Hand-over note, customer visit: technical high school, race club

The club enters a yearly race for self-driving model cars and wants a new line-tracing competition car. They need one car a year. Cost matters, but lap time comes first: a middle-priced product.

**The course.** Indoors and dry. A white line runs down a black lane with marked edges. Ramps rise and fall at 10° with a sharp foot and crest, and the car must not ground on them. A gate opens at the start. The car has to notice the gate, the lane's edge and a ramp by itself.

**What they ask for**
- 4 m/s on the straights.
- Steering of at least 40° each way, at 600°/s or faster.
- Sight of the line at least 350 mm ahead of the front axle.
- Distance travelled known in steps of 1 mm or finer, also while the driven tyres slip.
- Runs of up to two minutes. The battery must be changed between heats within two minutes, without taking out any circuit board.
- With the wheels straight: at most 750 mm long, 200 mm wide and 70 mm high.
- At most 1 kg, ready to run. No payload.

**What the rules fix**
- Wheel drive: RC-260 motors only, in any number. Can Ø23.8 x 26.9 mm, shaft 2 mm, two M3 holes 17 mm apart in the face. At 9.6 V: 20,900 rpm free, 15.6 mN·m at stall.
- Supply: eight AA nickel-metal hydride cells, 9.6 V, each 14.5 x 50.5 mm.
- Controller: the approved board, 60 x 60 mm. It plugs down on two 26-pin double rows, 50.8 mm apart, and two ten-pin ports, all at 2.54 mm pitch.

The steering motor, sensors and everything else are ours to choose. So are the processes and suppliers.

The designer's answer:

## What 4 m/s and a 10° ramp ask for

I size for 0.9 kg, a weight of 8.8 N.

- **Time to react.** At 4 m/s, 350 mm passes in 88 ms. At a steady 700°/s the wheels turn 45° in 64 ms, so the sight distance and the steering rate belong together.
- **Crest.** With a 177 mm wheelbase, a sharp 10° crest rises 88.5 x tan 5° = 7.7 mm between the axles.
- **Landing.** I take ten times a wheel's share on one tyre: 22 N.
- **Steering run into its stop.** The boom and its sensors weigh about 50 g at a 0.25 m radius: 0.05 x 0.25² = 0.0031 kg·m². Stopped from 700°/s within 3°, they pull with about 4.4 N·m. The front drives and the steering motor's rotor, geared up 58.7 times, come on top, so I allow half as much again at the buffers: 6.6 N·m.

## Layout

| Choice | Taken | Rejected, and why |
|---|---|---|
| Driven wheels | Four | Rear two: only about half the weight gives grip |
| Steering | Whole front axle turns about one pivot | Wheels on kingpins: a simple universal joint at 45° swings the wheel's speed between 0.71 and 1.41 times the shaft's |
| Line sensors | Hinged boom on the steered axle, sliding on the floor | Rigid boom: a ramp's foot at the front wheels is already 309 x tan 10° = 54 mm high at the crossbar |
| Distance | Separate towed wheel | Encoder on a driven wheel: counts slip |
| Cells | Flat, two rows of four, under the driver board | Upright: they end 62 mm up, with the boards still to come |

The boom points where the wheels point. Its crossbar is 309 mm ahead of the front axle, and a single sensor is to look down from the tip, about 420 mm ahead.

## Getting wheel torque through 178 mm of width

Each motor lies crosswise beside its axle. A 9-tooth pinion drives a 56-tooth gear, 6.22:1, so 4 m/s on Ø41 tyres needs 11,600 rpm, 55% of free speed.

The front half-width adds up from the centre: 15.6 for spine and gap, 2.5 terminals, 26.9 can, 2.5 wall, 6.5 gear space and 30 tyre, which makes 84 mm. The rear is 5 mm wider on each side.

The axle is live, Ø3 in two flanged bearings. Two Ø2 pins carry torque from the gear into the hub, so the axle carries no drive torque.

## Turning the front axle fast

A ratio of 58.7 suits a small coreless motor. One gear pair with a 10-tooth pinion would need a 587-tooth wheel, 235 mm across at module 0.4. Two stages, 10:80 and 12:88, fit in a column behind the pivot.

The Ø4 pivot runs in two bearings about 15 mm apart, one in the chassis and one in the neck plate. Four pillars, seated in both plates, line them up. A front brace steadies the pivot's top. Without it, a 22 N landing would bend the 2 mm carrier plate at 22 x 54 / 9.7 = 123 MPa, close to what phenolic laminate bears.

Rubber buffers meet the carrier at 45.5°. Some 3° later the front brackets would touch the neck plate.

| Axis | Needs | Gets |
|---|---|---|
| Each wheel, full grip at friction 1 | 2.2 N x 20.5 mm = 0.045 N·m | 0.072 peak |
| Each wheel, 10° climb | 1.53 N / 4 x 20.5 mm = 0.008 N·m | 0.011 rated |
| Steering at rest, front wheels braked | 4.4 N x 69 mm = 0.30 N·m | 0.31 rated, 0.94 peak |
| Steering, 700°/s | 6,850 rpm at the motor | 8,200 rpm free |

## Keeping the sensors on the floor

The boom's hinge is 30 mm ahead of the axle and its skids 259 mm further. A 10° change of slope therefore asks 10 x 289 / 259 = 11.2°. The hinge allows 13° down and 15° up. A lever switch on the boom reports a ramp at 7°.

Boom and tip extension are aluminium. A 2 g tip on 110 mm of 1 mm sheet sags about 0.14 mm; phenolic laminate, a tenth as stiff, would sag 1.4 mm, half the 3 mm under the tip skid.

In a hard steering stop, about 4 N·m passes through the hinge's two ears, 20 mm apart: 200 N each. At 1.05 mm from the root block this bends the Ø2 pin at about 280 MPa, so it is hardened alloy steel.

## Materials and processes for one car

At one a year nothing may need a mould or die. Flat outlines and round parts come first.

| Pieces | Material | Process and what it asks |
|---|---|---|
| Chassis, boom | Aluminium 6061-T6 | Milled from sheet, edges broken, anodised |
| Tip extension | Aluminium 6061-T6 | Routed from sheet, anodised |
| Carrier and top plates, braces, strip, trailing arms | Phenolic laminate | Routed; inside corners rounded for the cutter |
| Motor brackets, neck plate, hinge leaf | Aluminium 6061-T6 | Milled; bearing seats bored, hinge holes reamed |
| Axles, boom pin | 42CrMo4 | Turned, hardened, ground |
| Wheel and steering gears | Acetal | Turned, hobbed |
| Sector, drive pinions | Brass | Hobbed; pinions bonded, because a motor's bearings bear no pressing |
| Skids | Acetal | Laser-cut profile, then drilled |
| Wheel hubs, steering and battery stops | PA6 | Turned |
| Tyres | Foam with a silicone skin | Turned; skin wrapped on tape |
| Circuit boards | FR4 | Etched and soldered |

Bought: motors, bearings, encoder, potentiometer, switch, battery pack, controller, plugs and screws.

## Leads past a turning axle

The front motors' leads have a bight ahead of the pivot as slack for full lock, then pass left of the steering gear. The boom's ten-core ribbon arches round the right. The three sensor plugs have 3, 4 and 5 ways, so none of these three fits another's socket. A motor switch cuts all five motor bridges and serves as the stop.

## Building it and changing the pack

Each wheel drive is built up on its bracket. Front drives, sector, hub and boom root go on the carrier plate; rear drives and pillars go on the chassis. The carrier is then set in from above, followed by pinion shaft, neck plate, front brace, top plate and steering gear. Boom, towed unit, pack, driver board and controller come last.

To change the pack, unplug it, take out one screw from below with the left stop post, and slide the pack sideways out of its straps. The boards stay in place.

## Check against the brief

| Target | Verdict |
|---|---|
| 4 m/s | Motor speed and torque suffice at a full 9.6 V; to be tested with the pack sagging under load |
| 40° steering each way | Met: 45° |
| 600°/s | 700°/s by motor speed, but the boom alone takes 0.0031 x 12.2 / 0.94 = 40 ms at peak torque to get there, and torque falls with speed. The swing must be worked out with all inertias, then tested |
| Sight 350 mm | The tip board reaches about 425, but its sensor has yet to be chosen and placed |
| 10° ramps | 9 - 7.7 = 1.3 mm under the chassis, less the tyres' squash; to be tested. Under the boom only 11.5 - 127.5 x tan 5° = 0.3 mm, which sag and squash use up: it must sit higher, on longer crossbar spacers and a reshaped hinge leaf |
| 1 mm steps | Met: π x 31 / 200 = 0.49 mm |
| Two-minute runs | Charge suffices: 2 Ah lasts 8 minutes at the 15 A fuse's rating. Motor heat to be tested |
| Pack change | No board comes out; time to be tested |
| 750 x 200 x 70 mm | Met: 668 x 178, and about 60 high over the battery leads |
| 1 kg | Planned at 800 g; the aluminium plates may bring it near 890. To be weighed |
| Gate, lane edge, ramp noticed | Slope switch fitted; the boards for the other sensors are drawn bare. Those sensors must be chosen and placed. To be tested on the course |
| Middle price | Not costed; all parts must be priced before release |
| Rules | Met: four RC-260 motors, eight AA cells, sockets for two 26-pin rows 50.8 mm apart and two ten-pin ports |

**Weak spots still open**
- The crest clearance is small. More height would raise the whole car, but the chassis must go up if it touches in the test.
- At full lock the boom reaches far outside the car's width. The club has yet to tell us what stands beside the lane.
- The skids have square sides, so a step in the floor could catch them in a fast swing. Their lower side edges need a bevel.
- The controller's signals are linked by hand on the driver board. Its pin order must be checked before first power-up.

design.py (build123d, millimetres) builds the pieces and their assembly, and ends with product, the parts list, where each made piece names the folder of its shop programs. Its other words: bodies: what moves as one, the first standing still; joins: how the copies of a body hold; joints: a tree, each at 0 in the pose drawn; holds_by: the pair that keeps a setting, or hand, or load; lifted: off the floor for this move; stops: copies that meet at the end of a range; couples: gears, screws, belts and cables; followers: pushed along until they touch; rolls: how it runs on the floor; springs: their two ends; cables: drawn only; order: each copy with the way it comes from, and how far; show: about six seconds of the product at work; along: threaded on before the wire is fixed; in_place: wound, tied or threaded where it sits; yearly: how many are made in a year; spec: the ratings, loads, sizes and flows of such a product; drives: what moves each axis. Part 1 of 4:

FILE: design.py
"""Five-motor line-tracing race car. x runs to the rear, y to the car's right; the origin lies on the floor under the steering pivot."""
from functools import cache
from math import acos, asin, atan2, ceil, cos, degrees, hypot, pi, radians, sin, sqrt, tan

from build123d import *


# ---------------------------------------------------------------- general
SIDES = (-1, 1)  # left, right
WHEELBASE = 177
FRAME_T, BRACE_T = 2, 1.5
LEAD_IN = 0.3
EDGE_BREAK = 0.3  # outlines and windows of chassis, boom and tip extension are broken on both faces before anodising
PITCH = {1.6: 0.35, 2: 0.4, 2.5: 0.45, 3: 0.5}
CLEAR = {1.6: 1.8, 2: 2.2, 2.5: 2.9, 3: 3.2}  # clearance holes
CSK_D = {2.5: 5.6, 3: 6.72}  # ISO 10642 heads
TAP_DEPTH, DRILL_DEPTH = 5.3, 6.5  # blind tapped holes
SMALL_BEARING = (3, 6, 2.5)  # MF63ZZ: bore, outside, width
LARGE_BEARING = (4, 8, 3)  # MF84ZZ
FLANGE_T, BALL_D = 0.6, 1  # of both bearings
END_PLAY, STACK_PLAY = 0.05, 0.3  # between turned faces; across bends and stacks of spacers
PRESS = 0.02  # interference of pressed parts
SMALL_SEAT, LARGE_SEAT = SMALL_BEARING[1] - 0.01, LARGE_BEARING[1] - 0.01  # N7
SMALL_JOURNAL, LARGE_JOURNAL = SMALL_BEARING[0] - 0.01, LARGE_BEARING[0] - 0.01  # g6: the inner rings slide on

# ---------------------------------------------------------------- wheel drive; along the axle, 0 is the bracket's outer face
TYRE_D, TYRE_W, TYRE_FROM, TYRE_EDGE, SKIN_T = 41, 30, 6.5, 1, 0.5
AXLE_Z = TYRE_D / 2
FRONT_FACE_Y, REAR_FACE_Y = 47.5, 52.5
RIM_D, RIM_BORE, RIM_FROM = 33, 30, 5.6
RIM_TO = TYRE_FROM + TYRE_W
WEB_FROM, WEB_T = 22.5, 4
AXLE_D, AXLE_SEAT_D, AXLE_FLANGE_D, AXLE_FROM, AXLE_TO = 3, 4, 6, -22.5, 35.5
AXLE_FLANGE_T = 0.7
SLIP = 0.03  # taken off shafts that a hub slides on to
DRIVE_MODULE, PINION_TEETH, WHEEL_TEETH = 0.5, 9, 56  # tooth counts
SHIFT, BACKLASH = 0.3, 0.08  # pinions are shifted out and wheels in; the wheels carry the backlash
WHEEL_GEAR_FROM, WHEEL_GEAR_W, GEAR_BOSS_D = 1.6, 3, 13
PINION_W, PINION_BORE = 4, 2.02  # bonded with retaining compound: a motor's bearings bear no pressing
DRIVE_PIN_D, DRIVE_PIN_L, DRIVE_PIN_R, DRIVE_PIN_IN = 2, 8, 4, 4.5
AXLE_PIN_D, AXLE_PIN_L, AXLE_PIN_HOLE, AXLE_PIN_IN = 1.5, 8, 1.6, 1.6  # keys the axle to the gear, so that the tyre holds it against the nut
COLLAR_D, COLLAR_L, NOSE_D, NOSE_L = 7, 4, 4, 0.3  # the nose touches the inner ring only
DRIVE_CENTRES = DRIVE_MODULE * (PINION_TEETH + WHEEL_TEETH) / 2
MOTOR_DROP = 10  # degrees below the axle
MOTOR_X, MOTOR_Y = -DRIVE_CENTRES * cos(radians(MOTOR_DROP)), -DRIVE_CENTRES * sin(radians(MOTOR_DROP))
MOTOR_D, MOTOR_L, MOTOR_SHAFT_D = 23.8, 26.9, 2  # RC-260 can
MOTOR_BOSS_D, MOTOR_HOLES, MOTOR_TAGS, MOTOR_TAG_L = 6.45, 17, 17, 2.5  # two M3 in the face

# motor bracket: x along the car, y up, z outward, from the axle
WALL_T, MOTOR_PILOT_D, MOTOR_SCREW_D = 2.5, 6.5, 3.4
BRACKET_TOP, BRACKET_W = 9, 17
BLOCK_X0, BLOCK_X1, LUG_X = 4.5, 11.5, -3.9
BRACE_X = (BLOCK_X0 + BLOCK_X1) / 2
BRACE_HOLES = (5.5, 13.5)  # in from the outer face
SLOPE_X, NOSE_TOP = -31, -0.5
STRIP_X, STRIP_W = -35.5, 8
FRONT_NOSE = (-40, SLOPE_X, 8.5)  # from x, to x, width
REAR_NOSE = (-35, -28.5, 7)
REAR_FOOT = (sum(REAR_NOSE[:2]) / 2, REAR_NOSE[2] / 2)
WING_HOLES, WING_HOLE_IN = 5, 2.5

# ---------------------------------------------------------------- levels
CHASSIS_Z = 9  # a sharp 10 degree crest rises 7.7 between the axles, and the tyres give 0.35
DECK_Z = CHASSIS_Z + FRAME_T
CARRIER_Z = DECK_Z + 1
CARRIER_TOP = CARRIER_Z + FRAME_T
BRACE_Z = AXLE_Z + BRACKET_TOP
STRIP_Z = AXLE_Z + NOSE_TOP
POST_L, NECK_T, STUD_L = 14, 2.5, 6
NECK_Z = 24
NECK_TOP = NECK_Z + NECK_T
TOP_Z = NECK_TOP + POST_L
SENSOR_Z, BOARD_T = 7.5, 1.6  # top face of the crossbar; thickness of all boards
WING_Z = 10.3  # top face of the wing boards: their sensors and screws clear the foot of a 10 degree ramp

# ---------------------------------------------------------------- steering
STEER, STEER_STOP = 45, 45.5  # the buffers then have 3 degrees in which to stop the rotor, before metal meets
SECTOR_MODULE, SECTOR_TEETH, SHAFT_TEETH, SECTOR_T, SECTOR_HALF = 0.5, 88, 12, 3, 56
STEER_MODULE, STEER_TEETH, STEER_PINION_TEETH = 0.4, 80, 10
SHAFT_X = SECTOR_MODULE * (SECTOR_TEETH + SHAFT_TEETH) / 2
SERVO_X = SHAFT_X + STEER_MODULE * (STEER_TEETH + STEER_PINION_TEETH) / 2
SERVO_D, SERVO_L, SERVO_BOSS_D, SERVO_HOLES = 22, 24.2, 7, 12  # 2224 coreless motor
STEER_GEAR_Z, STEER_GEAR_W, STEER_HUB_D, STEER_HUB_H = 46, 3.5, 10, 9
STEER_HOLE_D, STEER_HOLE_R, STEER_HOLE_TURN = 4.2, 9.2, 15
BUSH_D, BUSH_L, STEER_SCREW_Z, STEER_GEAR_TURN = 5.5, 9.5, 5.2, 225
BUSH_BODY_D, BUSH_BODY_L, STEER_KEY_D = 7.5, 7.7, 2.6
SHAFT_Z = DECK_Z + FLANGE_T - SMALL_BEARING[2]
SHAFT_TOP, SHANK_D, FLAT_R, SHAFT_FLAT_L = 54, 4.8, 1.5, 5
PIVOT_D = LARGE_BEARING[0]
PIVOT_Z, PIVOT_TOP = DECK_Z + FLANGE_T - LARGE_BEARING[2], 36.5
HUB_Z = CARRIER_TOP + SECTOR_T
HUB_D, HUB_H, HUB_SPIGOT_D, HUB_NOSE_D, HUB_SCREW_R = 18, 5.5, 6.5, 5.4, 6.5
HUB_SCREWS = [(HUB_SCREW_R * cos(radians(a)), HUB_SCREW_R * sin(radians(a))) for a in (0, 120, 240)]
HUB_FLAT = (HUB_Z + 1, HUB_Z + HUB_H - 1)
SECTOR_BOSS_R, SECTOR_HOLE_D = 10, 2.7
POT_D, POT_H, POT_EAR_R, POT_EAR_T, POT_ROTOR_D = 11, 2.7, 8, 0.8, 6
POSTS_X = (38.5, 48)
POSTS = [(x, s * 14.5) for x in POSTS_X for s in SIDES]
PILLAR_D, PILLAR_SEAT, PILLAR_SPIGOT, PILLAR_PLAY = 5.5, 0.5, (4, 1.5), 0.01  # the pillars' feet and spigots line up the two pivot bearings
TOMMY_D, TOMMY_Z = 2, 10
TAIL_POST = (58.5, 0)
STOP_D, STOP_H, STOP_OUT, BUFFER_D, BUFFER_BORE = 5, 4.5, 28, 10, 4.8
STOP_GAP = BLOCK_X1 + BUFFER_D / 2
STOPS = [(STOP_GAP * cos(radians(STEER_STOP)) + STOP_OUT * sin(radians(STEER_STOP)),
          s * (STOP_OUT * cos(radians(STEER_STOP)) - STOP_GAP * sin(radians(STEER_STOP)))) for s in SIDES]
NECK_HALF = 20
# half outlines: x, y, corner radius
NECK_NOSE_R = 10.5
NECK_OUTLINE = [(0, NECK_NOSE_R, 0), (29.5, NECK_NOSE_R, 4), (40, NECK_HALF, 4), (63, NECK_HALF, 3)]
TOP_OUTLINE = [(18, 5, 3), (35, 18.5, 4), (52, 18.5, 3), (54.5, 4.5, 4), (63, 4.5, 4)]
SPINE_HALF, SPINE_X, CARRIER_BAR_X = 15, -27.5, -3
ROOT_HALF, ROOT_X0 = 9, STRIP_X - STRIP_W / 2
CARRIER_OUTLINE = [(ROOT_X0, ROOT_HALF, 1), (SPINE_X, ROOT_HALF, 1.6), (SPINE_X, SPINE_HALF, 1), (CARRIER_BAR_X, SPINE_HALF, 2),
                   (CARRIER_BAR_X, FRONT_FACE_Y, 1), (BLOCK_X1, FRONT_FACE_Y, 1)]
BRACE_W, BRACE_EYE_R, BRACE_GUSSET = BLOCK_X1 - BLOCK_X0, 5, 13
REAR_BRACE_BEND = (7.5, 9, 18)  # offset forward, from y, to y

# ---------------------------------------------------------------- boom
BOOM_HINGE = (-30, 16.3)  # x, z
BOOM_DOWN, BOOM_UP = 13, 15  # a 10 degree crest or ramp asks for 11.2
BOOM_Z, BOOM_W, BOOM_ROOT_X, BOOM_END_X = 11.5, 30, -49, -294
BOOM_TOP = BOOM_Z + BRACE_T
ROOT_SCREWS = [(-54.5, s * 10) for s in SIDES]
BOOM_DOWELS, BOOM_DOWEL = [(-59.3, -5.2), (-59.3, 10)], (2, 4)  # under the switch block and the ribbon
DOWEL_SLOT_L = 2.6  # the left dowel places the boom; the right one stands in a slot and only aims it
SKID_X = -289
SKIDS = [(SKID_X, s * 10) for s in SIDES]
SKID_W, SKID_BORE, SKID_FLOOR, BAR_SPACER_D = 8, 6, 3, 6
SKID_SOLE, SKID_NOSE, SKID_RISE, SKID_LIP = 4, 10, 14, (1.5, 1.3)  # half the flat sole; the nose's length and degrees; the lip behind the crossbar
SKID_H = SENSOR_Z - BOARD_T
LEAF_T, LEAF_FRONT_X, LEAF_REAR_X = 1.5, -62, -41.5
LEAF_WEB_HALF, LEAF_CORNER_R, LEAF_STEP_R = 12.5, 1.6, 1  # a solid web behind the boom joins the two ears
EAR_T, EAR_FLAT_X, EAR_R, HEEL_L = 1.5, -33, 2, 5  # the ears taper from the web, and are flat under the clips
ROOT_X1, ROOT_LID_T, ROOT_LID_X = -26.5, 1.5, -22
ROOT_BLOCK_SCREWS = [(-35, s * 5) for s in SIDES]
EAR_IN = ROOT_HALF + STACK_PLAY
BOOM_PIN_D, PIN_PLAY, PIN_END = 2, 0.03, 0.8
BOOM_CLIP, TRAIL_CLIP = (1.5, 4, 0.4), (2.3, 6, 0.6)  # DIN 6799: groove, outside, thickness
BOOM_CLIP_Y = EAR_IN + EAR_T + STACK_PLAY
EXTENSION_T, EXTENSION_X = 1, -406.5
EXTENSION_OUTLINE = [(EXTENSION_X, 4, 0.5), (-308, 6.7, 6), (-293, 14, 3), (-284.5, 14, 1)]
RIBBON_WINDOW = (-300, 9.2, 9.5, 1.5)  # x, length, width, corner
BAR_X = -309.5
BAR_REAR = 26
CROSSBAR_OUTLINE = [(-6.5, 15, 1), (-10, 19, 1), (-10, 50, 3), (10, 50, 2), (10, 23, 2), (17, 18, 2), (BAR_REAR, 16, 1)]  # from BAR_X
BAR_PADS_X, TIP_PLUG_X = -297.6, -302.7  # the boom ribbon is soldered in; the tip ribbon has a plug, 5 wide
RIBBON_W, TIP_RIBBON_W, RIBBON_T, TIP_PLUG_H = 7, 3, 0.7, 6.3  # ten and three cores; a mated top-entry JST SH
RIBBON_WAY = [(-305, 0), (-270, 0), (-235, 1.5), (-185, 0.5), (-135, 4.5), (-95, 8.5), (-66, 8.5)]
TIP_L, TIP_W, TIP_LAP, TIP_PAD_X = 26.5, 8, 7.5, -2
CORE_D, CORE_HOLE_D, CORE_OUT = 0.4, 0.55, 0.4  # the tip ribbon's tinned cores go through plated holes
TIP_CORES = [(TIP_PAD_X, k * 1.27) for k in (-1, 0, 1)]
TIP_SCREWS = [(1.8, 0), (5.3, 0)]  # from the extension's end
TIP_SKID_W, TIP_SKID_H, TIP_SKID_FOOT, TIP_SKID_NOSE, TIP_SKID_SOLE = 6, 8.4, 3.4, -10.8, (-7.5, -4.5)  # meets a ramp before the tip sensor does
WING_L, WING_W, WING_OUT, WING_PLUG_IN = 36, 14, 10, 22
GATE_POSTS = [(STRIP_X, s * 18.5) for s in SIDES]
GATE_POST_D, GATE_POST_L = 7, 10
GATE_Z = STRIP_Z + BRACE_T + GATE_POST_L
GATE_OUTLINE = [(-13.5, 14, 0.3), (-4, 14, 1), (-4, 22, 1), (4.5, 22, 2.5)]  # from STRIP_X
GATE_WING_PADS, GATE_SLOPE_PADS = [(1.5, s * 11.5) for s in SIDES], (-3.5, -8)
STRIKER_X, STRIKER_L = -45, 10  # set between two nuts, so that the switch trips as the boom rises 7 degrees: 1.8 of stroke, and it lets go within 1.2
SWITCH_X, SWITCH_L, SWITCH_W, SWITCH_H = -73, 20, 6.4, 9
SWITCH_HOLES, SWITCH_HOLE_Z, SWITCH_HOLE_D = [SWITCH_L / 2 + s * 9.5 / 2 for s in SIDES], 2.9, 2.35  # the two cross holes of a subminiature microswitch
SWITCH_TAGS, SWITCH_TAG = (1.6, 10.4, 17.7), (0.5, 2.2, 3.4)  # DIN 41635 B: common, make and break stand out of the base
SWITCH_SLOT = (19.5, 4.2, 1.1)  # for these, in boom and leaf: length, width, corner
SWITCH_BLOCK, SWITCH_BLOCK_HOLES = (17.5, 4, 6), (2, 8.5)  # length, width, height; screws from its front end
SWITCH_BLOCK_Y = -(SWITCH_W + SWITCH_BLOCK[1]) / 2
SWITCH_BLOCK_SCREWS = [(SWITCH_X + x, SWITCH_BLOCK_Y) for x in SWITCH_BLOCK_HOLES]
LEVER_PIVOT, LEVER_L, LEVER_T, LEVER_W, LEVER_RISE = (1.5, 11.45), 31, 0.3, 7, 4

# ---------------------------------------------------------------- trailing unit; x and z of the arm are from its hinge
TRAIL_X, TRAIL_Y, TRAIL_Z, TRAIL_SWING = 189, 3, DECK_Z + 6.5, 20
TREAD_T, TREAD_W, TREAD_STRETCH, TREAD_GROOVE = 1.5, 2.6, 0.8, (2.65, 0.7)  # the groove's width and depth
ODO_D, ODO_W, ODO_RECESS, ODO_HOLE_D, ODO_HOLE_R = 31, 4, (25, 1), 3.5, 8.5
ODO = (38.5, ODO_D / 2 - TRAIL_Z)
ARM_RISE, ARM_APEX_L, ARM_GAP, ARM_R, ARM_END_R = 45, 26, 7, 3.8, 6
ARM_APEX = (ARM_APEX_L * cos(radians(ARM_RISE)), ARM_APEX_L * sin(radians(ARM_RISE)))
ARM_STOP_L, ARM_HOOK_L, ARM_HOLE_D = 6, 12, 2.5
ARM_STOP, ARM_HOOK, ARM_LAST = [(r * cos(radians(ARM_RISE)), r * sin(radians(ARM_RISE))) for r in (ARM_STOP_L, ARM_HOOK_L, 19.5)]
ARM_HOLES = [ARM_LAST, *[tuple(a + f * (b - a) for a, b in zip(ARM_APEX, ODO)) for f in (0.22, 0.45, 0.68)]]
TRAIL_PIN_D, TRAIL_HEAD, TRAIL_CLIP_Y = 3, (5, 1), 8.9
STOP_PIN_D, STOP_HOLE_D = 2, 6.2  # the pin swings 20 degrees each way in this hole
LUG_W, LUG_R, LUG_FRONT = ARM_GAP - 0.2, 10.8, -6
BASE_X0, BASE_T, BASE_HALF, BASE_SCREW = 1.5, 2, 17.5, (5.5, 13.3)
BASE_SCREWS = [(TRAIL_X + BASE_SCREW[0], TRAIL_Y + s * BASE_SCREW[1]) for s in SIDES]
APEX_SPACER_D = 4
ENCODER_D, ENCODER_L, ENCODER_CAP, ENCODER_BUSH = 12, 12.5, 1.8, 6
WIRE_D, COIL_R, COIL_TURNS, COIL_PITCH, SPRING_PRELOAD = 0.5, 2.05, 5, 0.55, 55
HOOK_L, HOOK_R, FOOT_ANGLE, HOOK_HOLE_D = 1.2, 0.75, 200, 1
COIL_Y = ARM_GAP / 2 + BRACE_T + 0.5
TAIL_STRIP_T, TAIL_LAP_X = 1.5, 4  # the sensor, on top of the strip, clears the foot of a 10 degree ramp
TAIL_OUTLINE, TAIL_WINDOW = [(-4, 4, 3.5), (7, 4, 2), (10, 5.8, 2), (34, 5.8, 1.5)], (21.5, 19, 7.6, 0.3)  # from its screw; window: x, length, width, corner

# ---------------------------------------------------------------- rear body
BOARD_Z = 32
BOARD_TOP = BOARD_Z + BOARD_T
DRIVER_OUTLINE = [(65, 33, 2), (97, 63.5, 3), (146.5, 63.5, 4), (147.5, 54, 2), (153, 50, 2), (153, 27.5, 2), (162.5, 24, 2.5)]
LONG_SPACERS, LONG_SPACER_L = [(72.5, -32.8), (72.5, 32.8), (157, -9.5)], BOARD_Z - DECK_Z
BLOCK_Y, BLOCK_HOLES_X, BLOCK_W, BLOCK_H, BLOCK_CROSS_Z, BLOCK_CROSS_D = 58.5, (142.5, 149), 8, 12, 9, 2.5
SHORT_SPACERS, SHORT_SPACER_L = [(BLOCK_HOLES_X[0], s * BLOCK_Y) for s in SIDES], LONG_SPACER_L - BLOCK_H
BLOCK_SCREWS = [(x, s * BLOCK_Y) for s in SIDES for x in BLOCK_HOLES_X]
TAB_HOLES, TAB_HOLE_D = [(157.5, s * 19) for s in SIDES], 2.5
CELL_D, CELL_L, CELLS, PACK_END = 14.5, 50.5, 4, 1  # AA cells, in two rows; the wrap covers their tags
PACK_X, STRAP_Y, INSULATOR_T = 109, 26.25, 0.3
PACK_L, PACK_HALF = CELLS * CELL_D, CELL_L + PACK_END
PACK_STOP_D, PACK_STOP_H = 7, 10
PACK_STOPS = [(116, s * (PACK_HALF + STACK_PLAY + PACK_STOP_D / 2)) for s in SIDES]
PACK_WINDOWS = [(0, (44, 31, 3)), *[(s * 42.5, (44, 12, 3)) for s in SIDES]]  # lighten the chassis: y; length, width, corner
STRAP_W, STRAP_T, STRAP_GROOVE, SLOT_W = 10, 0.8, 0.9, 2.5
DECK_HALF = BLOCK_Y + BLOCK_W / 2
TONGUE_R = 8
CHASSIS_OUTLINE = [(-TONGUE_R, 6, 7), (22, NECK_HALF, 10), (59, NECK_HALF, 8), (87, DECK_HALF, 8), (154, DECK_HALF, 2), (154, REAR_FACE_Y, 2),
                   (WHEELBASE + BLOCK_X1 + 1, REAR_FACE_Y, 2), (WHEELBASE + BLOCK_X1 + 1, 26, 4), (201, 20, 3)]  # under the board
MOTOR_WINDOW = (22, 29.5, 1.5)  # length, width, corner
CPU_X, CPU_SIZE, CPU_GAP, CPU_ROW_PINS, CPU_PORT_PINS, GRID = 97, 60, 8.5, 13, 5, 2.54
CPU_Z = BOARD_TOP + CPU_GAP
CPU_HOLES = [(x, s * 25) for x in (-26.5, 23) for s in SIDES]
CPU_SOCKETS = [(CPU_X - 1, s * 10 * GRID) for s in SIDES]
PORT_SOCKETS = [(CPU_X - 27, s * 4 * GRID) for s in SIDES]  # with these, the controller goes on one way only
MOTOR_PLUG_X, MOTOR_PLUG_PITCH = 147.5, 17.5
MOTOR_PLUGS = [(MOTOR_PLUG_X, (k - 2) * MOTOR_PLUG_PITCH) for k in range(5)]  # front left, steering, rear left, rear right, front right
SENSOR_WAYS, PH_PITCH = (3, 4, 5), 2  # potentiometer, tail sensor, encoder: no lead fits another's socket
SENSOR_PLUGS = [(98.5 + 7 * k, -49 + PH_PITCH * (ways - 1) / 2) for k, ways in enumerate(SENSOR_WAYS)]  # their first pins stand in a row
BATTERY_PLUG = (135, -55.5)
CODE_SWITCHES = [(86.5, -37.5), (121.5, -35), (109.5, 47)]
TOGGLES = [(134, -45.5, 0), (135, 59.5, 0), (84.8, 45.3, 45)]  # motors, logic, run mode: x, y, turn
REGULATORS = [(123.2, 51.5), (132, 51.5)]
SPARE_PLUGS = [(89.3, 52, 45), (82, 35.5, 0)]  # x, y, turn
RIBBON_PLUG, BUNDLE_PLUG = (70, 23.2), (70, -22)
VH_PLUG = (8.5, 7.9, 3.2, 10.5, 3.96)  # JST VH: depth, width, header height, height with plug, pitch
SPARE_PLUG, ANGLE_PLUG, PH_PLUG, SPEED_PLUG = [(4.5, PH_PITCH * ways + 1.9, 6, 8.5, PH_PITCH) for ways in (2, *SENSOR_WAYS)]  # JST PH
XT_PLUG = (5.2, 10.2, 7, 13, 5)  # XT30
VH_PIN_D, XT_PIN_D = 1.7, 2
BUNDLE_D, TIE_X, TIE_W, TIE_T = 4.4, sum(POSTS_X) / 2, 2.5, 0.8
TIED = [(-20.5, 35), (-23.5, 38), (-22, 41.5)]  # y, z: the sensor bundle, the front left and the front right motor's leads
TIE_HOLE, TIE_HOLE_D = (TIE_X, -15.5), 3  # in the top plate


# ================================================================ sketches and features that many pieces share
def outline(half):
    """A plate's outline, symmetric about x, from its corners on the +y side: x, y, corner radius."""
    corners = [(x, -y, r) for x, y, r in half] + list(reversed(half))
    with BuildSketch() as sketch:
        Polygon(*[c[:2] for c in corners], align=None)
        for x, y, r in corners:
            if r:
                fillet(sketch.vertices().sort_by_distance((x, y, 0))[0], r)
    return sketch.sketch


def turned(profile):
    """Half the section of a round piece in the XZ plane, from its corners: diameter, z."""
    with BuildSketch(Plane.XZ) as sketch:
        Polygon(*[(d / 2, z) for d, z in profile], align=None)
    return sketch.sketch.faces()[0]


def tapered_bar(a, ra, b, rb):
    """Two circles and the tangents that join them."""
    way, spread = atan2(b[1] - a[1], b[0] - a[0]), acos((ra - rb) / hypot(b[0] - a[0], b[1] - a[1]))
    on = lambda c, r, t: (c[0] + r * cos(t), c[1] + r * sin(t))
    with BuildSketch() as sketch:
        with BuildLine():
            Line(on(a, ra, way - spread), on(b, rb, way - spread))
            ThreePointArc(on(b, rb, way - spread), on(b, rb, way), on(b, rb, way + spread))
            Line(on(b, rb, way + spread), on(a, ra, way + spread))
            ThreePointArc(on(a, ra, way + spread), on(a, ra, way + pi), on(a, ra, way - spread))
        make_face()
    return sketch.sketch


def tip_d(module, teeth, shift):
    return module * (teeth + 2 + 2 * shift)


def spur(module, teeth, shift, backlash=0):
    """A 20 degree involute spur gear, with a tooth gap on +x."""
    pressure = radians(20)
    pitch_r, tip_r = module * teeth / 2, tip_d(module, teeth, shift) / 2
    base_r, root_r = pitch_r * cos(pressure), tip_r - 2.25 * module
    involute = lambda a: tan(a) - a
    half = lambda r: (pi / 2 + 2 * shift * tan(pressure) - backlash / module) / teeth + involute(pressure) - involute(acos(min(base_r / r, 1)))
    low = max(base_r, root_r)
    flank = (low, (2 * low + tip_r) / 3, tip_r)
    on = lambda r, a: (r * cos(a), r * sin(a))
    edges = []
    for k in range(teeth):
        mid, step = (2 * k + 1) * pi / teeth, 2 * pi / teeth
        for s in SIDES:
            edges.append(Edge.make_three_point_arc(*[on(r, mid + s * half(r)) for r in flank]))
            if low > root_r:
                edges.append(Edge.make_line(on(root_r, mid + s * half(low)), on(low, mid + s * half(low))))
        edges.append(Edge.make_three_point_arc(*[on(tip_r, mid + s * half(tip_r)) for s in (-1, 0, 1)]))
        edges.append(Edge.make_three_point_arc(on(root_r, mid + half(low)), on(root_r, mid + step / 2), on(root_r, mid + step - half(low))))
    face = Face(Wire.combine(edges)[0])
    return face if face.normal_at().Z > 0 else -face


def ring_profile(outer, bore, length, edge=LEAD_IN):
    """A spacer's section, with both outer edges broken."""
    return [(bore, 0), (outer - 2 * edge, 0), (outer, edge), (outer, length - edge), (outer - 2 * edge, length), (bore, length)]


def blind_thread(d, thread=TAP_DEPTH, drill=DRILL_DEPTH):
    """The section of a blind tapped hole that goes down from z = 0."""
    core = d - PITCH[d]
    return turned([(0, 0), (0, -drill - 0.3 * core), (core, -drill), (core, -thread), (d, -thread), (d, 0)])


@cache
def tapped_hole(d):
    with BuildPart() as hole:
        revolve(blind_thread(d), Axis.Z)
    return hole.part


def facing(at, normal):
    """The place of a hole or screw on a face."""
    return Location(Plane(origin=at, z_dir=normal))


def under(points, z=0):
    return [Location((x, y, z), (180, 0, 0)) for x, y in points]


def over(points, z):
    return [Location((x, y, z)) for x, y in points]


# ================================================================ wheel drives
def bracket_sizes(front):
    """The underside, the nose and the nose's underside."""
    bottom = (CARRIER_TOP if front else DECK_Z) - AXLE_Z
    return (bottom, FRONT_NOSE, WING_Z - AXLE_Z) if front else (bottom, REAR_NOSE, bottom)


def bracket_taps(front):
    """Blind tapped holes of a left bracket: size, mouth, the way that the face looks."""
    bottom, _, foot = bracket_sizes(front)
    taps = [(2.5, (BRACE_X, y, -z), (0, way, 0)) for y, way in ((BRACKET_TOP, 1), (bottom, -1)) for z in BRACE_HOLES]
    if not front:
        return taps + [(2.5, (REAR_FOOT[0], foot, -REAR_FOOT[1]), (0, -1, 0))]
    return taps + [(2.5, (STRIP_X, NOSE_TOP, -BRACE_HOLES[0]), (0, 1, 0)), *[(2, (STRIP_X + s * WING_HOLES / 2, foot, -WING_HOLE_IN), (0, -1, 0)) for s in SIDES]]


def bracket_side(front):
    """The side wall's outline."""
    bottom, (nose_x0, nose_x1, _), foot = bracket_sizes(front)
    corners = [(BLOCK_X1, bottom), (BLOCK_X1, BRACKET_TOP), (0, BRACKET_TOP), (SLOPE_X, NOSE_TOP), (nose_x0, NOSE_TOP), (nose_x0, foot)]
    with BuildSketch() as side:
        Polygon(*corners, *([(nose_x1, foot), (CARRIER_BAR_X - 1, bottom)] if front else []), align=None)
        fillet(side.vertices().sort_by_distance((SLOPE_X, NOSE_TOP, 0))[0], 4)
        if front:
            fillet(side.vertices().sort_by_distance((CARRIER_BAR_X - 1, bottom, 0))[0], 3.5)
    return side.sketch


def bracket(front, left):
    _, (nose_x0, nose_x1, nose_w), _ = bracket_sizes(front)
    through = 4 * BRACKET_TOP
    low = (Align.MIN, Align.CENTER, Align.MAX)
    with BuildPart() as part:
        extrude(bracket_side(front), BRACKET_W, dir=(0, 0, -1))
        with Locations((nose_x1, 0, -WALL_T)):  # room for the motor
            Box(LUG_X - nose_x1, through, BRACKET_W, align=low, mode=Mode.SUBTRACT)
        with Locations((nose_x0, 0, -nose_w)):  # the nose is narrower than the block
            Box(nose_x1 - nose_x0, through, BRACKET_W, align=low, mode=Mode.SUBTRACT)
        with Locations((LUG_X, 0, -WALL_T)):  # the gap between wall and lug
            Box(BLOCK_X0 - LUG_X, through, BRACKET_W - 2 * WALL_T, align=low, mode=Mode.SUBTRACT)
        with Locations((0, 0, 0), *under([(0, 0)], -BRACKET_W)):  # MF63ZZ seats
            CounterSinkHole(SMALL_SEAT / 2, SMALL_SEAT / 2 + LEAD_IN, WALL_T, 90)
        with Locations((MOTOR_X, MOTOR_Y, 0)):
            Hole(MOTOR_PILOT_D / 2, WALL_T)  # pilot for the motor's boss
            with GridLocations(MOTOR_HOLES, 0, 2, 1):
                CounterSinkHole(MOTOR_SCREW_D / 2, CSK_D[3] / 2, WALL_T, 90)
        for d, at, way in bracket_taps(front):
            with Locations(facing(at, way)):
                add(tapped_hole(d), mode=Mode.SUBTRACT)
        if not left:
            mirror(about=Plane.XY, mode=Mode.REPLACE)
    return part.part


def make_front_left_bracket():
    return bracket(front=True, left=True)


def make_front_right_bracket():
    return bracket(front=True, left=False)


def make_rear_left_bracket():
    return bracket(front=False, left=True)


def make_rear_right_bracket():
    return bracket(front=False, left=False)


AXLE_SEAT_TO = WEB_FROM + WEB_T - 0.5  # short of the web's face, so that the nut clamps
AXLE_PROFILE = [(0, AXLE_FROM), (AXLE_D - 2 * LEAD_IN, AXLE_FROM), (SMALL_JOURNAL, AXLE_FROM + LEAD_IN), (SMALL_JOURNAL, FLANGE_T), (NOSE_D, FLANGE_T),
                (NOSE_D, WHEEL_GEAR_FROM - AXLE_FLANGE_T), (AXLE_FLANGE_D, WHEEL_GEAR_FROM - AXLE_FLANGE_T), (AXLE_FLANGE_D, WHEEL_GEAR_FROM),
                (AXLE_SEAT_D - SLIP, WHEEL_GEAR_FROM), (AXLE_SEAT_D - SLIP, AXLE_SEAT_TO - 0.5), (3, AXLE_SEAT_TO), (3, AXLE_TO - 0.4), (2.2, AXLE_TO), (0, AXLE_TO)]


def make_axle():
    """Live axle: bearing journal, shoulder, seat for gear and hub, M3 end."""
    with BuildPart() as part:
        revolve(turned(AXLE_PROFILE), Axis.Z)
        with Locations(facing((0, 0, WHEEL_GEAR_FROM + AXLE_PIN_IN), (0, 1, 0))):
            Hole(AXLE_PIN_HOLE / 2)
    return part.part


COLLAR_PROFILE = [(AXLE_D + SLIP, 0), (COLLAR_D - 2 * LEAD_IN, 0), (COLLAR_D, LEAD_IN), (COLLAR_D, COLLAR_L), (NOSE_D, COLLAR_L),
                  (NOSE_D, COLLAR_L + NOSE_L), (AXLE_D + SLIP, COLLAR_L + NOSE_L)]


def make_collar():
    with BuildPart() as part:
        revolve(turned(COLLAR_PROFILE), Axis.Z)
        with BuildSketch(Plane.YZ):  # M2 set screw
            with Locations((0, COLLAR_L / 2)):
                Circle(2 / 2)
        extrude(amount=COLLAR_D, mode=Mode.SUBTRACT)
    return part.part


def pinion(module, teeth):
    with BuildPart() as part:
        extrude(spur(module, teeth, SHIFT), PINION_W)
        with Locations(*under([(0, 0)])):
            CounterSinkHole(PINION_BORE / 2, MOTOR_SHAFT_D / 2 + 0.2, PINION_W, 90)
    return part.part


def make_drive_pinion():
    return pinion(DRIVE_MODULE, PINION_TEETH)


GEAR_BOSS_H = WEB_FROM - WHEEL_GEAR_FROM
DRIVE_PINS = [(s * DRIVE_PIN_R, 0) for s in SIDES]
DRIVE_PIN_FREE = DRIVE_PIN_D + 0.1  # the m6 pins are tight in the gear's reamed holes and slide into the hub; the wheel washer shuts them in
AXLE_PIN_SLOT, AXLE_PIN_SLOT_DEPTH = (AXLE_PIN_L + 2, AXLE_PIN_HOLE), AXLE_PIN_IN + 1


def make_wheel_gear():
    with BuildPart() as part:
        extrude(spur(DRIVE_MODULE, WHEEL_TEETH, -SHIFT, BACKLASH), WHEEL_GEAR_W)
        Cylinder(GEAR_BOSS_D / 2, GEAR_BOSS_H, align=(Align.CENTER, Align.CENTER, Align.MIN))  # the boss reaches the hub's web
        chamfer(part.edges().sort_by(Axis.Z)[-1], LEAD_IN)
        with Locations(*under([(0, 0)])):
            CounterSinkHole(AXLE_SEAT_D / 2, AXLE_SEAT_D / 2 + LEAD_IN, GEAR_BOSS_H, 90)
        with Locations(*over(DRIVE_PINS, GEAR_BOSS_H)):
            Hole(DRIVE_PIN_D / 2, DRIVE_PIN_IN + 1)
        with BuildSketch():  # goes over the axle's pin, and shuts it in
            SlotOverall(*AXLE_PIN_SLOT, rotation=90)
        extrude(amount=AXLE_PIN_SLOT_DEPTH, mode=Mode.SUBTRACT)
    return part.part


def make_wheel_hub():
    """A thin tube with a web in it; z = 0 is its inner end."""
    length, web = RIM_TO - RIM_FROM, WEB_FROM - RIM_FROM
    with BuildPart() as part:
        Cylinder(RIM_D / 2, length, align=(Align.CENTER, Align.CENTER, Align.MIN))
        chamfer(part.edges().filter_by(GeomType.CIRCLE), LEAD_IN)
        Hole(RIM_BORE / 2, web)
        with Locations((0, 0, length)):
            Hole(RIM_BORE / 2, length - web - WEB_T)
        with Locations(*under([(0, 0)], web)):
            CounterSinkHole(AXLE_SEAT_D / 2, AXLE_SEAT_D / 2 + LEAD_IN, WEB_T, 90)
        with Locations(*under(DRIVE_PINS, web)):
            Hole(DRIVE_PIN_FREE / 2, WEB_T)
    return part.part


SPONGE_D, SPONGE_BORE, SKIN_W = TYRE_D - 2 * SKIN_T, RIM_D - 0.05, TYRE_W - 2 * TYRE_EDGE


def make_tyre_sponge():
    with BuildPart() as part:
        Cylinder(SPONGE_D / 2, TYRE_W, align=(Align.CENTER, Align.CENTER, Align.MIN))
        fillet(part.edges().filter_by(GeomType.CIRCLE), TYRE_EDGE)
        Hole(SPONGE_BORE / 2)
    return part.part


def band(bore, thick, width):
    with BuildPart() as part:
        with BuildSketch():
            Circle(bore / 2 + thick)
            Circle(bore / 2, mode=Mode.SUBTRACT)
        extrude(amount=width)
    return part.part


def make_tyre_skin():
    """A strip of silicone sheet, wrapped once round on two-sided silicone tape; its ends butt."""
    return band(SPONGE_D, SKIN_T, SKIN_W)


# ================================================================ chassis
def brace_screws(x, face_y):
    return [(x + BRACE_X, s * (face_y - inward)) for s in SIDES for inward in BRACE_HOLES]


FRONT_BRACE_SCREWS, REAR_BRACE_SCREWS = brace_screws(0, FRONT_FACE_Y), brace_screws(WHEELBASE, REAR_FACE_Y)
REAR_FOOT_SCREWS = [(WHEELBASE + REAR_FOOT[0], s * (REAR_FACE_Y - REAR_FOOT[1])) for s in SIDES]
CHASSIS_SCREWS, PLASTIC_SCREWS = REAR_BRACE_SCREWS + REAR_FOOT_SCREWS + LONG_SPACERS + STOPS + POSTS, BLOCK_SCREWS + PACK_STOPS
CHASSIS_SUNK = CHASSIS_SCREWS + PLASTIC_SCREWS
MOTOR_WINDOWS = [(WHEELBASE + MOTOR_X, s * (REAR_FACE_Y - WALL_T - MOTOR_WINDOW[1] / 2 + 0.3)) for s in SIDES]
STRAP_SLOTS = [(PACK_X + e * (PACK_L + SLOT_W) / 2, s * STRAP_Y) for s in SIDES for e in SIDES]
STRAP_GROOVE_W = STRAP_W + SLOT_W + 0.5


def make_chassis():
    with BuildPart() as part:
        extrude(outline(CHASSIS_OUTLINE), FRAME_T)
        with BuildSketch():
            with Locations(*MOTOR_WINDOWS):
                RectangleRounded(*MOTOR_WINDOW)  # the rear motors dip into these
            with Locations(*STRAP_SLOTS):
                SlotOverall(STRAP_GROOVE_W, SLOT_W, rotation=90)
            for y, sizes in PACK_WINDOWS:
                with Locations((PACK_X, y)):
                    RectangleRounded(*sizes)
        extrude(amount=FRAME_T, mode=Mode.SUBTRACT)
        with BuildSketch():  # the battery straps lie flush with the underside
            with Locations(*[(PACK_X, s * STRAP_Y) for s in SIDES]):
                RectangleRounded(PACK_L + 2 * SLOT_W, STRAP_GROOVE_W, SLOT_W / 2)
        extrude(amount=STRAP_GROOVE, mode=Mode.SUBTRACT)
        for x, seat in ((0, LARGE_SEAT), (SHAFT_X, SMALL_SEAT)):  # MF84ZZ and MF63ZZ
            with Locations((x, 0, FRAME_T)):
                CounterSinkHole(seat / 2, seat / 2 + LEAD_IN, FRAME_T, 90)
        with Locations(*over(POSTS, FRAME_T)):
            Hole(PILLAR_D / 2, PILLAR_SEAT)
        with Locations(*BASE_SCREWS):
            Hole(CLEAR[3] / 2)
        with Locations(*under(CHASSIS_SUNK)):
            CounterSinkHole(CLEAR[2.5] / 2, CSK_D[2.5] / 2, FRAME_T, 90)
    return part.part


def make_rear_brace():
    offset, inner, outer = REAR_BRACE_BEND
    end = REAR_FACE_Y - BRACE_HOLES[0]
    line = [(0, -end), (0, -outer), (-offset, -inner), (-offset, inner), (0, outer), (0, end)]
    with BuildPart() as part:
        with BuildSketch():
            with BuildLine() as middle:
                FilletPolyline(*line, radius=6)
            SlotArc(middle.wire(), BRACE_W)
        extrude(amount=BRACE_T)
        with Locations(*[(0, y) for _, y in REAR_BRACE_SCREWS]):
            Hole(CLEAR[2.5] / 2)
    return part.part


BLOCK_PITCH, BLOCK_THREAD = BLOCK_HOLES_X[1] - BLOCK_HOLES_X[0], 7


def make_board_block():
    """Carries a rear corner of the driver board; the origin is under the rear hole."""
    with BuildPart() as part:
        with BuildSketch():
            with Locations((-BLOCK_PITCH / 2, 0)):
                RectangleRounded(BLOCK_PITCH + BLOCK_W, BLOCK_W, 0.5)
        extrude(amount=BLOCK_H)
        with Locations((-BLOCK_PITCH, 0)):
            Hole(2.5 / 2)  # M2.5
        Hole((2.5 - PITCH[2.5]) / 2)
        Hole(2.5 / 2, BLOCK_THREAD)  # M2.5 from below
        with Locations(facing((0, 0, BLOCK_CROSS_Z), (0, 1, 0))):
            Hole(BLOCK_CROSS_D / 2)
    return part.part


def make_insulator():
    """Keeps the cells off the chassis, which conducts."""
    with BuildPart() as part:
        extrude(outline([(-PACK_L / 2 + 1, PACK_HALF - 7, 2), (-PACK_L / 2 + 6, PACK_HALF, 2), (PACK_L / 2 - 1, PACK_HALF, 2)]), INSULATOR_T)
    return part.part


PACK_STOP_PROFILE = ring_profile(PACK_STOP_D, 2.5, PACK_STOP_H)


def make_battery_stop():
    """Holds the pack sideways. With the left one off, the pack slides out of its two straps."""
    with BuildPart() as part:
        revolve(turned(PACK_STOP_PROFILE), Axis.Z)  # M2.5 through
    return part.part


# ================================================================ steering
CARRIER_SUNK = HUB_SCREWS + ROOT_BLOCK_SCREWS + FRONT_BRACE_SCREWS


def make_carrier_plate():
    with BuildPart() as part:
        extrude(outline(CARRIER_OUTLINE), FRAME_T)
        Hole(HUB_SPIGOT_D / 2)
        with Locations(*under(CARRIER_SUNK)):
            CounterSinkHole(CLEAR[2.5] / 2, CSK_D[2.5] / 2, FRAME_T, 90)
    return part.part


def make_front_brace():
    with BuildPart() as part:
        with BuildSketch() as plan:
            with Locations((BRACE_X, 0)):
                SlotCenterToCenter(2 * (FRONT_FACE_Y - BRACE_HOLES[0]), BRACE_W, rotation=90)
            for s in SIDES:  # the eye that steadies the top of the pivot
                add(tapered_bar((0, 0), BRACE_EYE_R, (BRACE_X, s * BRACE_GUSSET), BRACE_W / 2 - 1))
            fillet([v for v in plan.vertices() if abs(v.X - BLOCK_X0) < 0.01 and abs(v.Y) < 2 * BRACE_GUSSET], 4)
        extrude(amount=BRACE_T)
        Hole(CLEAR[3] / 2)
        with Locations(*FRONT_BRACE_SCREWS):
            Hole(CLEAR[2.5] / 2)
    return part.part


STRIP_SCREWS = [(STRIP_X, s * (FRONT_FACE_Y - BRACE_HOLES[0])) for s in SIDES]


def make_front_strip():
    with BuildPart() as part:
        with BuildSketch():
            SlotCenterToCenter(2 * STRIP_SCREWS[1][1], STRIP_W, rotation=90)
        extrude(amount=BRACE_T)
        with Locations(*[(0, y) for _, y in STRIP_SCREWS + GATE_POSTS]):
            Hole(CLEAR[2.5] / 2)
    return part.part


def sector_blank():
    """The sector's outline before the teeth are cut."""
    r, a = tip_d(SECTOR_MODULE, SECTOR_TEETH, -SHIFT) / 2, radians(SECTOR_HALF)
    touch = a + acos(SECTOR_BOSS_R / r)
    on = lambda radius, angle: (radius * cos(angle), radius * sin(angle))
    with BuildSketch() as blank:
        with BuildLine():
            ThreePointArc(on(r, -a), (r, 0), on(r, a))
            Line(on(r, a), on(SECTOR_BOSS_R, touch))
            ThreePointArc(on(SECTOR_BOSS_R, touch), (-SECTOR_BOSS_R, 0), on(SECTOR_BOSS_R, -touch))
            Line(on(SECTOR_BOSS_R, -touch), on(r, -a))
        make_face()
    return blank.sketch


def make_sector():
    with BuildPart() as part:
        extrude(spur(SECTOR_MODULE, SECTOR_TEETH, -SHIFT, BACKLASH), SECTOR_T)
        extrude(sector_blank(), SECTOR_T, mode=Mode.INTERSECT)
        with Locations((0, 0, SECTOR_T)):
            CounterSinkHole(HUB_SPIGOT_D / 2, HUB_SPIGOT_D / 2 + LEAD_IN, SECTOR_T, 90)
        with Locations(*HUB_SCREWS):
            Hole(SECTOR_HOLE_D / 2)
    return part.part


HUB_FOOT, HUB_HEAD = DECK_Z + FLANGE_T - HUB_Z, NECK_Z - FLANGE_T - END_PLAY - HUB_Z  # it fills the room between the two inner rings
HUB_PROFILE = [(PIVOT_D + SLIP, HUB_FOOT), (HUB_NOSE_D, HUB_FOOT), (HUB_SPIGOT_D - SLIP, HUB_FOOT + 0.55), (HUB_SPIGOT_D - SLIP, 0), (HUB_D, 0),
               (HUB_D, HUB_H - LEAD_IN), (HUB_D - 2 * LEAD_IN, HUB_H), (HUB_NOSE_D, HUB_H), (HUB_NOSE_D, HUB_HEAD), (PIVOT_D + SLIP, HUB_HEAD)]


def make_pivot_hub():
    with BuildPart() as part:
        revolve(turned(HUB_PROFILE), Axis.Z)
        with Locations(*HUB_SCREWS):
            Hole(2.5 / 2)  # M2.5
        with BuildSketch(Plane.YZ):  # M3 set screw, from the front
            with Locations((0, HUB_H / 2)):
                Circle(3 / 2)
        extrude(amount=-HUB_D, mode=Mode.SUBTRACT)
    return part.part


PIVOT_PROFILE = [(d, z - PIVOT_Z) for d, z in [(0, PIVOT_Z), (PIVOT_D - 2 * LEAD_IN, PIVOT_Z), (LARGE_JOURNAL, PIVOT_Z + LEAD_IN), (LARGE_JOURNAL, BRACE_Z), (3, BRACE_Z),
                                               (3, PIVOT_TOP - 0.4), (2.2, PIVOT_TOP), (0, PIVOT_TOP)]]
PIVOT_FLATS = [(a - PIVOT_Z, b - PIVOT_Z) for a, b in (HUB_FLAT, (NECK_TOP, BRACE_Z))]  # for the set screw and the potentiometer


def make_pivot_shaft():
    with BuildPart() as part:
        revolve(turned(PIVOT_PROFILE), Axis.Z)
        for z0, z1 in PIVOT_FLATS:
            with Locations((-FLAT_R, 0, z0)):
                Box(PIVOT_D, PIVOT_D, z1 - z0, align=(Align.MAX, Align.CENTER, Align.MIN), mode=Mode.SUBTRACT)
    return part.part


SHAFT_TEETH_Z = CARRIER_TOP + (SECTOR_T - PINION_W) / 2 - SHAFT_Z
SHAFT_SHOULDER, SHAFT_L = TOP_Z - FLANGE_T - STACK_PLAY - SHAFT_Z, SHAFT_TOP - SHAFT_Z
SHAFT_LOWER = [(0, 0), (SMALL_BEARING[0] - 2 * LEAD_IN, 0), (SMALL_JOURNAL, LEAD_IN), (SMALL_JOURNAL, SMALL_BEARING[2]), (NOSE_D, SMALL_BEARING[2]), (NOSE_D, SHAFT_TEETH_Z)]
SHAFT_UPPER = [(SHANK_D, SHAFT_TEETH_Z + PINION_W), (SHANK_D, SHAFT_SHOULDER), (LARGE_JOURNAL, SHAFT_SHOULDER), (LARGE_JOURNAL, SHAFT_L - LEAD_IN), (PIVOT_D - 2 * LEAD_IN, SHAFT_L), (0, SHAFT_L)]

def make_pinion_shaft():
    """The second stage's pinion is cut on its shaft."""
    with BuildPart() as part:
        revolve(turned(SHAFT_LOWER + SHAFT_UPPER), Axis.Z)
        extrude(Pos(0, 0, SHAFT_TEETH_Z) * spur(SECTOR_MODULE, SHAFT_TEETH, SHIFT), PINION_W)
        with Locations((FLAT_R, 0, SHAFT_L)):
            Box(PIVOT_D, PIVOT_D, SHAFT_FLAT_L, align=(Align.MIN, Align.CENTER, Align.MAX), mode=Mode.SUBTRACT)
    return part.part


STEER_HOLES = [(STEER_HOLE_R * cos(radians(a)), STEER_HOLE_R * sin(radians(a))) for a in range(STEER_HOLE_TURN, 360, 60)]


def make_steering_gear():
    with BuildPart() as part:
        extrude(spur(STEER_MODULE, STEER_TEETH, -SHIFT, BACKLASH), STEER_GEAR_W)
        Cylinder(STEER_HUB_D / 2, STEER_HUB_H, align=(Align.CENTER, Align.CENTER, Align.MIN))
        chamfer(part.edges().sort_by(Axis.Z)[-1], LEAD_IN)
        Hole(BUSH_D / 2)
        with Locations(*under([(0, 0)])):
            CounterSinkHole(BUSH_BODY_D / 2, BUSH_BODY_D / 2 + LEAD_IN, BUSH_BODY_L, 90)
        with Locations(*STEER_HOLES):
            Hole(STEER_HOLE_D / 2)
        with BuildSketch(Plane.YZ):  # the bush's set screw stands in this hole, and keys the gear
            with Locations((0, STEER_SCREW_Z)):
                Circle(STEER_KEY_D / 2)
        extrude(amount=STEER_HUB_D, mode=Mode.SUBTRACT)
    return part.part


BUSH_FIT_D = BUSH_BODY_D + 4 * PRESS
BUSH_PROFILE = [(PIVOT_D + SLIP, 0), (BUSH_FIT_D, 0), (BUSH_FIT_D, BUSH_BODY_L - LEAD_IN), (BUSH_FIT_D - 2 * LEAD_IN, BUSH_BODY_L), (BUSH_D - 0.1, BUSH_BODY_L),
                (BUSH_D - 0.1, BUSH_L - 0.2), (BUSH_D - 0.5, BUSH_L), (PIVOT_D + SLIP, BUSH_L)]


def make_gear_bush():
    with BuildPart() as part:
        revolve(turned(BUSH_PROFILE), Axis.Z)
        with BuildSketch(Plane.YZ):  # M2.5 set screw
            with Locations((0, STEER_SCREW_Z)):
                Circle(2.5 / 2)
        extrude(amount=BUSH_BODY_D, mode=Mode.SUBTRACT)
    return part.part


def make_steering_pinion():
    return pinion(STEER_MODULE, STEER_PINION_TEETH)


POT_SCREWS = [(s * POT_EAR_R, 0) for s in SIDES]
SERVO_SCREWS = [(SERVO_X, s * SERVO_HOLES / 2) for s in SIDES]
SHAFT_PASS_D, SERVO_PASS_D = SHANK_D + 1.2, SERVO_D + 1


def make_neck_plate():
    with BuildPart() as part:
        with BuildSketch():
            add(outline(NECK_OUTLINE))
            Circle(NECK_NOSE_R)
            with Locations((SERVO_X, 0)):
                Circle(SERVO_PASS_D / 2, mode=Mode.SUBTRACT)
        extrude(amount=NECK_T)
        with Locations(*under([(0, 0)])):  # MF84ZZ seat
            CounterSinkHole(LARGE_SEAT / 2, LARGE_SEAT / 2 + LEAD_IN, NECK_T, 90)
        with Locations((SHAFT_X, 0)):
            Hole(SHAFT_PASS_D / 2)
        with Locations(*POSTS):
            Hole(PILLAR_SPIGOT[0] / 2)
        with Locations(TAIL_POST):
            Hole(CLEAR[3] / 2)
        with Locations(*POT_SCREWS):
            Hole(2 / 2)  # M2
    return part.part


PILLAR_Z = DECK_Z - PILLAR_SEAT
PILLAR_L = NECK_Z - PILLAR_Z
PILLAR_END, SPIGOT_END = PILLAR_L + NECK_T + STUD_L, PILLAR_L + PILLAR_SPIGOT[1]
PILLAR_FIT, SPIGOT_FIT = PILLAR_D - 2 * PILLAR_PLAY, PILLAR_SPIGOT[0] - PILLAR_PLAY
PILLAR_PROFILE = [(0, 0), (PILLAR_FIT - 0.4, 0), (PILLAR_FIT, 0.2), (PILLAR_FIT, PILLAR_L), (SPIGOT_FIT, PILLAR_L), (SPIGOT_FIT, SPIGOT_END - 0.2),
                  (SPIGOT_FIT - 0.4, SPIGOT_END), (3, SPIGOT_END), (3, PILLAR_END - 0.4), (2.2, PILLAR_END), (0, PILLAR_END)]


def make_neck_pillar():
    """Its foot sits in the chassis and its spigot in the neck plate; M2.5 from below, and an M3 stud for the post above."""
    with BuildPart() as part:
        revolve(turned(PILLAR_PROFILE), Axis.Z)
        with Locations(*under([(0, 0)])):
            add(tapped_hole(2.5), mode=Mode.SUBTRACT)
            CounterSinkHole(1, 2.5 / 2 + 0.2, 1, 90)
        with Locations(facing((0, 0, TOMMY_Z), (0, 1, 0))):  # for a tommy bar
            Hole(TOMMY_D / 2)
    return part.part


def make_top_plate():
    with BuildPart() as part:
        extrude(outline(TOP_OUTLINE), FRAME_T)
        with Locations(*under([(SHAFT_X, 0)])):  # MF84ZZ seat
            CounterSinkHole(LARGE_SEAT / 2, LARGE_SEAT / 2 + LEAD_IN, FRAME_T, 90)
        with Locations(*under([(SERVO_X, 0)])):  # pilot for the motor's boss
            CounterSinkHole(SERVO_BOSS_D / 2, SERVO_BOSS_D / 2 + LEAD_IN, FRAME_T, 90)
        with Locations(*SERVO_SCREWS):
            Hole(CLEAR[2] / 2)
        with Locations(TIE_HOLE):
            Hole(TIE_HOLE_D / 2)
        with Locations(*POSTS, TAIL_POST):
            Hole(CLEAR[3] / 2)
    return part.part


STOP_PROFILE = ring_profile(STOP_D, 2.5, STOP_H)


def make_steering_stop():
    with BuildPart() as part:
        revolve(turned(STOP_PROFILE), Axis.Z)  # M2.5 through
    return part.part


def make_stop_buffer():
    """A length of hard rubber tube, 90 Shore A, stretched on to a stop."""
    return band(BUFFER_BORE, (BUFFER_D - BUFFER_BORE) / 2, STOP_H)


# ================================================================ boom
ROOT_H = STRIP_Z - CARRIER_TOP


def root_lid():
    """The root block's thin top, which lies under the front strip and bulges to the rear."""
    rear, post_y = STRIP_X + STRIP_W / 2, GATE_POSTS[1][1]
    with BuildSketch() as lid:
        with Locations((STRIP_X, 0)):
            SlotCenterToCenter(2 * post_y, STRIP_W, rotation=90)
        with BuildLine():
            ThreePointArc((rear, -post_y), (ROOT_LID_X, 0), (rear, post_y))
            Line((rear, post_y), (rear, -post_y))
        make_face()
    return lid.sketch


def make_root_block():
    with BuildPart() as part:
        with Locations((ROOT_X0, 0, 0)):
            Box(ROOT_X1 - ROOT_X0, 2 * ROOT_HALF, ROOT_H, align=(Align.MIN, Align.CENTER, Align.MIN))
        extrude(Pos(0, 0, ROOT_H) * root_lid(), ROOT_LID_T, dir=(0, 0, -1))
        with Locations(*GATE_POSTS):
            Hole(CLEAR[2.5] / 2)
        with Locations(*ROOT_BLOCK_SCREWS):
            Hole(2.5 / 2)  # M2.5
        with Locations(facing((BOOM_HINGE[0], 0, BOOM_HINGE[1] - CARRIER_TOP), (0, 1, 0))):
            Hole(BOOM_PIN_D / 2)
    return part.part


LEAF_Z = BOOM_Z - LEAF_T
LEAF_PIN_Z = BOOM_HINGE[1] - LEAF_Z
LEAF_H = LEAF_PIN_Z + EAR_R
LEAF_STEP_X, HEEL_X = BOOM_ROOT_X + LEAF_STEP_R, BOOM_HINGE[0] + HEEL_L
LEAF_OUTLINE = [(LEAF_FRONT_X, BOOM_W / 2, 2), (BOOM_ROOT_X, BOOM_W / 2, 0.5), (BOOM_ROOT_X, LEAF_WEB_HALF, LEAF_CORNER_R), (EAR_FLAT_X, EAR_IN + EAR_T, 10),
                (HEEL_X, EAR_IN + EAR_T, 0), (HEEL_X, EAR_IN, 0), (LEAF_REAR_X, EAR_IN, LEAF_CORNER_R)]


def leaf_ear():
    """An ear's corners, in x and in height over the leaf's underside. Its heel meets the root block going down, and the carrier plate going up."""
    x, z = BOOM_HINGE[0], LEAF_PIN_Z
    above = (STRIP_Z - ROOT_LID_T - BOOM_HINGE[1] - HEEL_L * sin(radians(BOOM_DOWN))) / cos(radians(BOOM_DOWN))
    below = (BOOM_HINGE[1] - CARRIER_TOP - HEEL_L * sin(radians(BOOM_UP))) / cos(radians(BOOM_UP))
    step = LEAF_H - (x - LEAF_STEP_X) * tan(radians(BOOM_UP))  # the slope rises under the root block's lid
    return [(LEAF_REAR_X, 0), (x, z - EAR_R), (HEEL_X, z - below), (HEEL_X, z + above), (x, LEAF_H), (LEAF_STEP_X, step)]


def switch_slot():
    with BuildSketch() as slot:
        with Locations((SWITCH_X + SWITCH_SLOT[0] / 2, 0)):
            RectangleRounded(*SWITCH_SLOT)
    return slot.sketch


def make_hinge_leaf():
    """A fork: the seat under the boom, the web, and an ear on each side of the root block."""
    with BuildPart() as part:
        extrude(outline(LEAF_OUTLINE), LEAF_H)
        with BuildSketch(Plane.XZ) as side:
            Polygon((LEAF_FRONT_X, 0), *leaf_ear(), (LEAF_STEP_X, LEAF_T), (LEAF_FRONT_X, LEAF_T), align=None)
            fillet(side.vertices().sort_by_distance((LEAF_STEP_X, LEAF_T, 0))[0], LEAF_STEP_R)
        extrude(amount=BOOM_W, both=True, mode=Mode.INTERSECT)
        extrude(switch_slot(), LEAF_T, mode=Mode.SUBTRACT)
        with Locations(*ROOT_SCREWS):
            Hole(CLEAR[2.5] / 2)
        with Locations(*BOOM_DOWELS):  # the m6 dowels are tight here
            Hole(BOOM_DOWEL[0] / 2)
        with Locations(facing((BOOM_HINGE[0], 0, LEAF_PIN_Z), (0, 1, 0))):
            Hole(BOOM_PIN_D / 2)
    return part.part


def clip_end(d, at, clip):
    """A pin's section from its E-clip's groove to its end."""
    groove, _, thick = clip
    end = at + thick + END_PLAY + PIN_END
    return [(d, at), (groove, at), (groove, at + thick + 0.1), (d, at + thick + 0.1), (d, end - 0.2), (d - 0.4, end), (0, end)]


BOOM_PIN_END = clip_end(BOOM_PIN_D - PIN_PLAY, BOOM_CLIP_Y, BOOM_CLIP)


def make_boom_pin():
    with BuildPart() as part:
        revolve(turned([(d, -z) for d, z in reversed(BOOM_PIN_END)] + BOOM_PIN_END), Axis.Z)
    return part.part


def dowel_slot():
    """It lies along the line between the two dowels."""
    with BuildSketch() as slot:
        with Locations(BOOM_DOWELS[1]):
            SlotOverall(DOWEL_SLOT_L, BOOM_DOWEL[0] + SLIP, rotation=90)
    return slot.sketch


def make_boom():
    with BuildPart() as part:
        extrude(outline([(BOOM_END_X, BOOM_W / 2, 2), (BOOM_ROOT_X, BOOM_W / 2, 3)]), BRACE_T)
        extrude(switch_slot(), BRACE_T, mode=Mode.SUBTRACT)
        extrude(dowel_slot(), BRACE_T, mode=Mode.SUBTRACT)
        for d, points in ((CLEAR[3], SKIDS), (CLEAR[2.5], ROOT_SCREWS), (CLEAR[2], SWITCH_BLOCK_SCREWS), (BOOM_DOWEL[0] + SLIP, BOOM_DOWELS[:1])):
            with Locations(*points):
                Hole(d / 2)
    return part.part
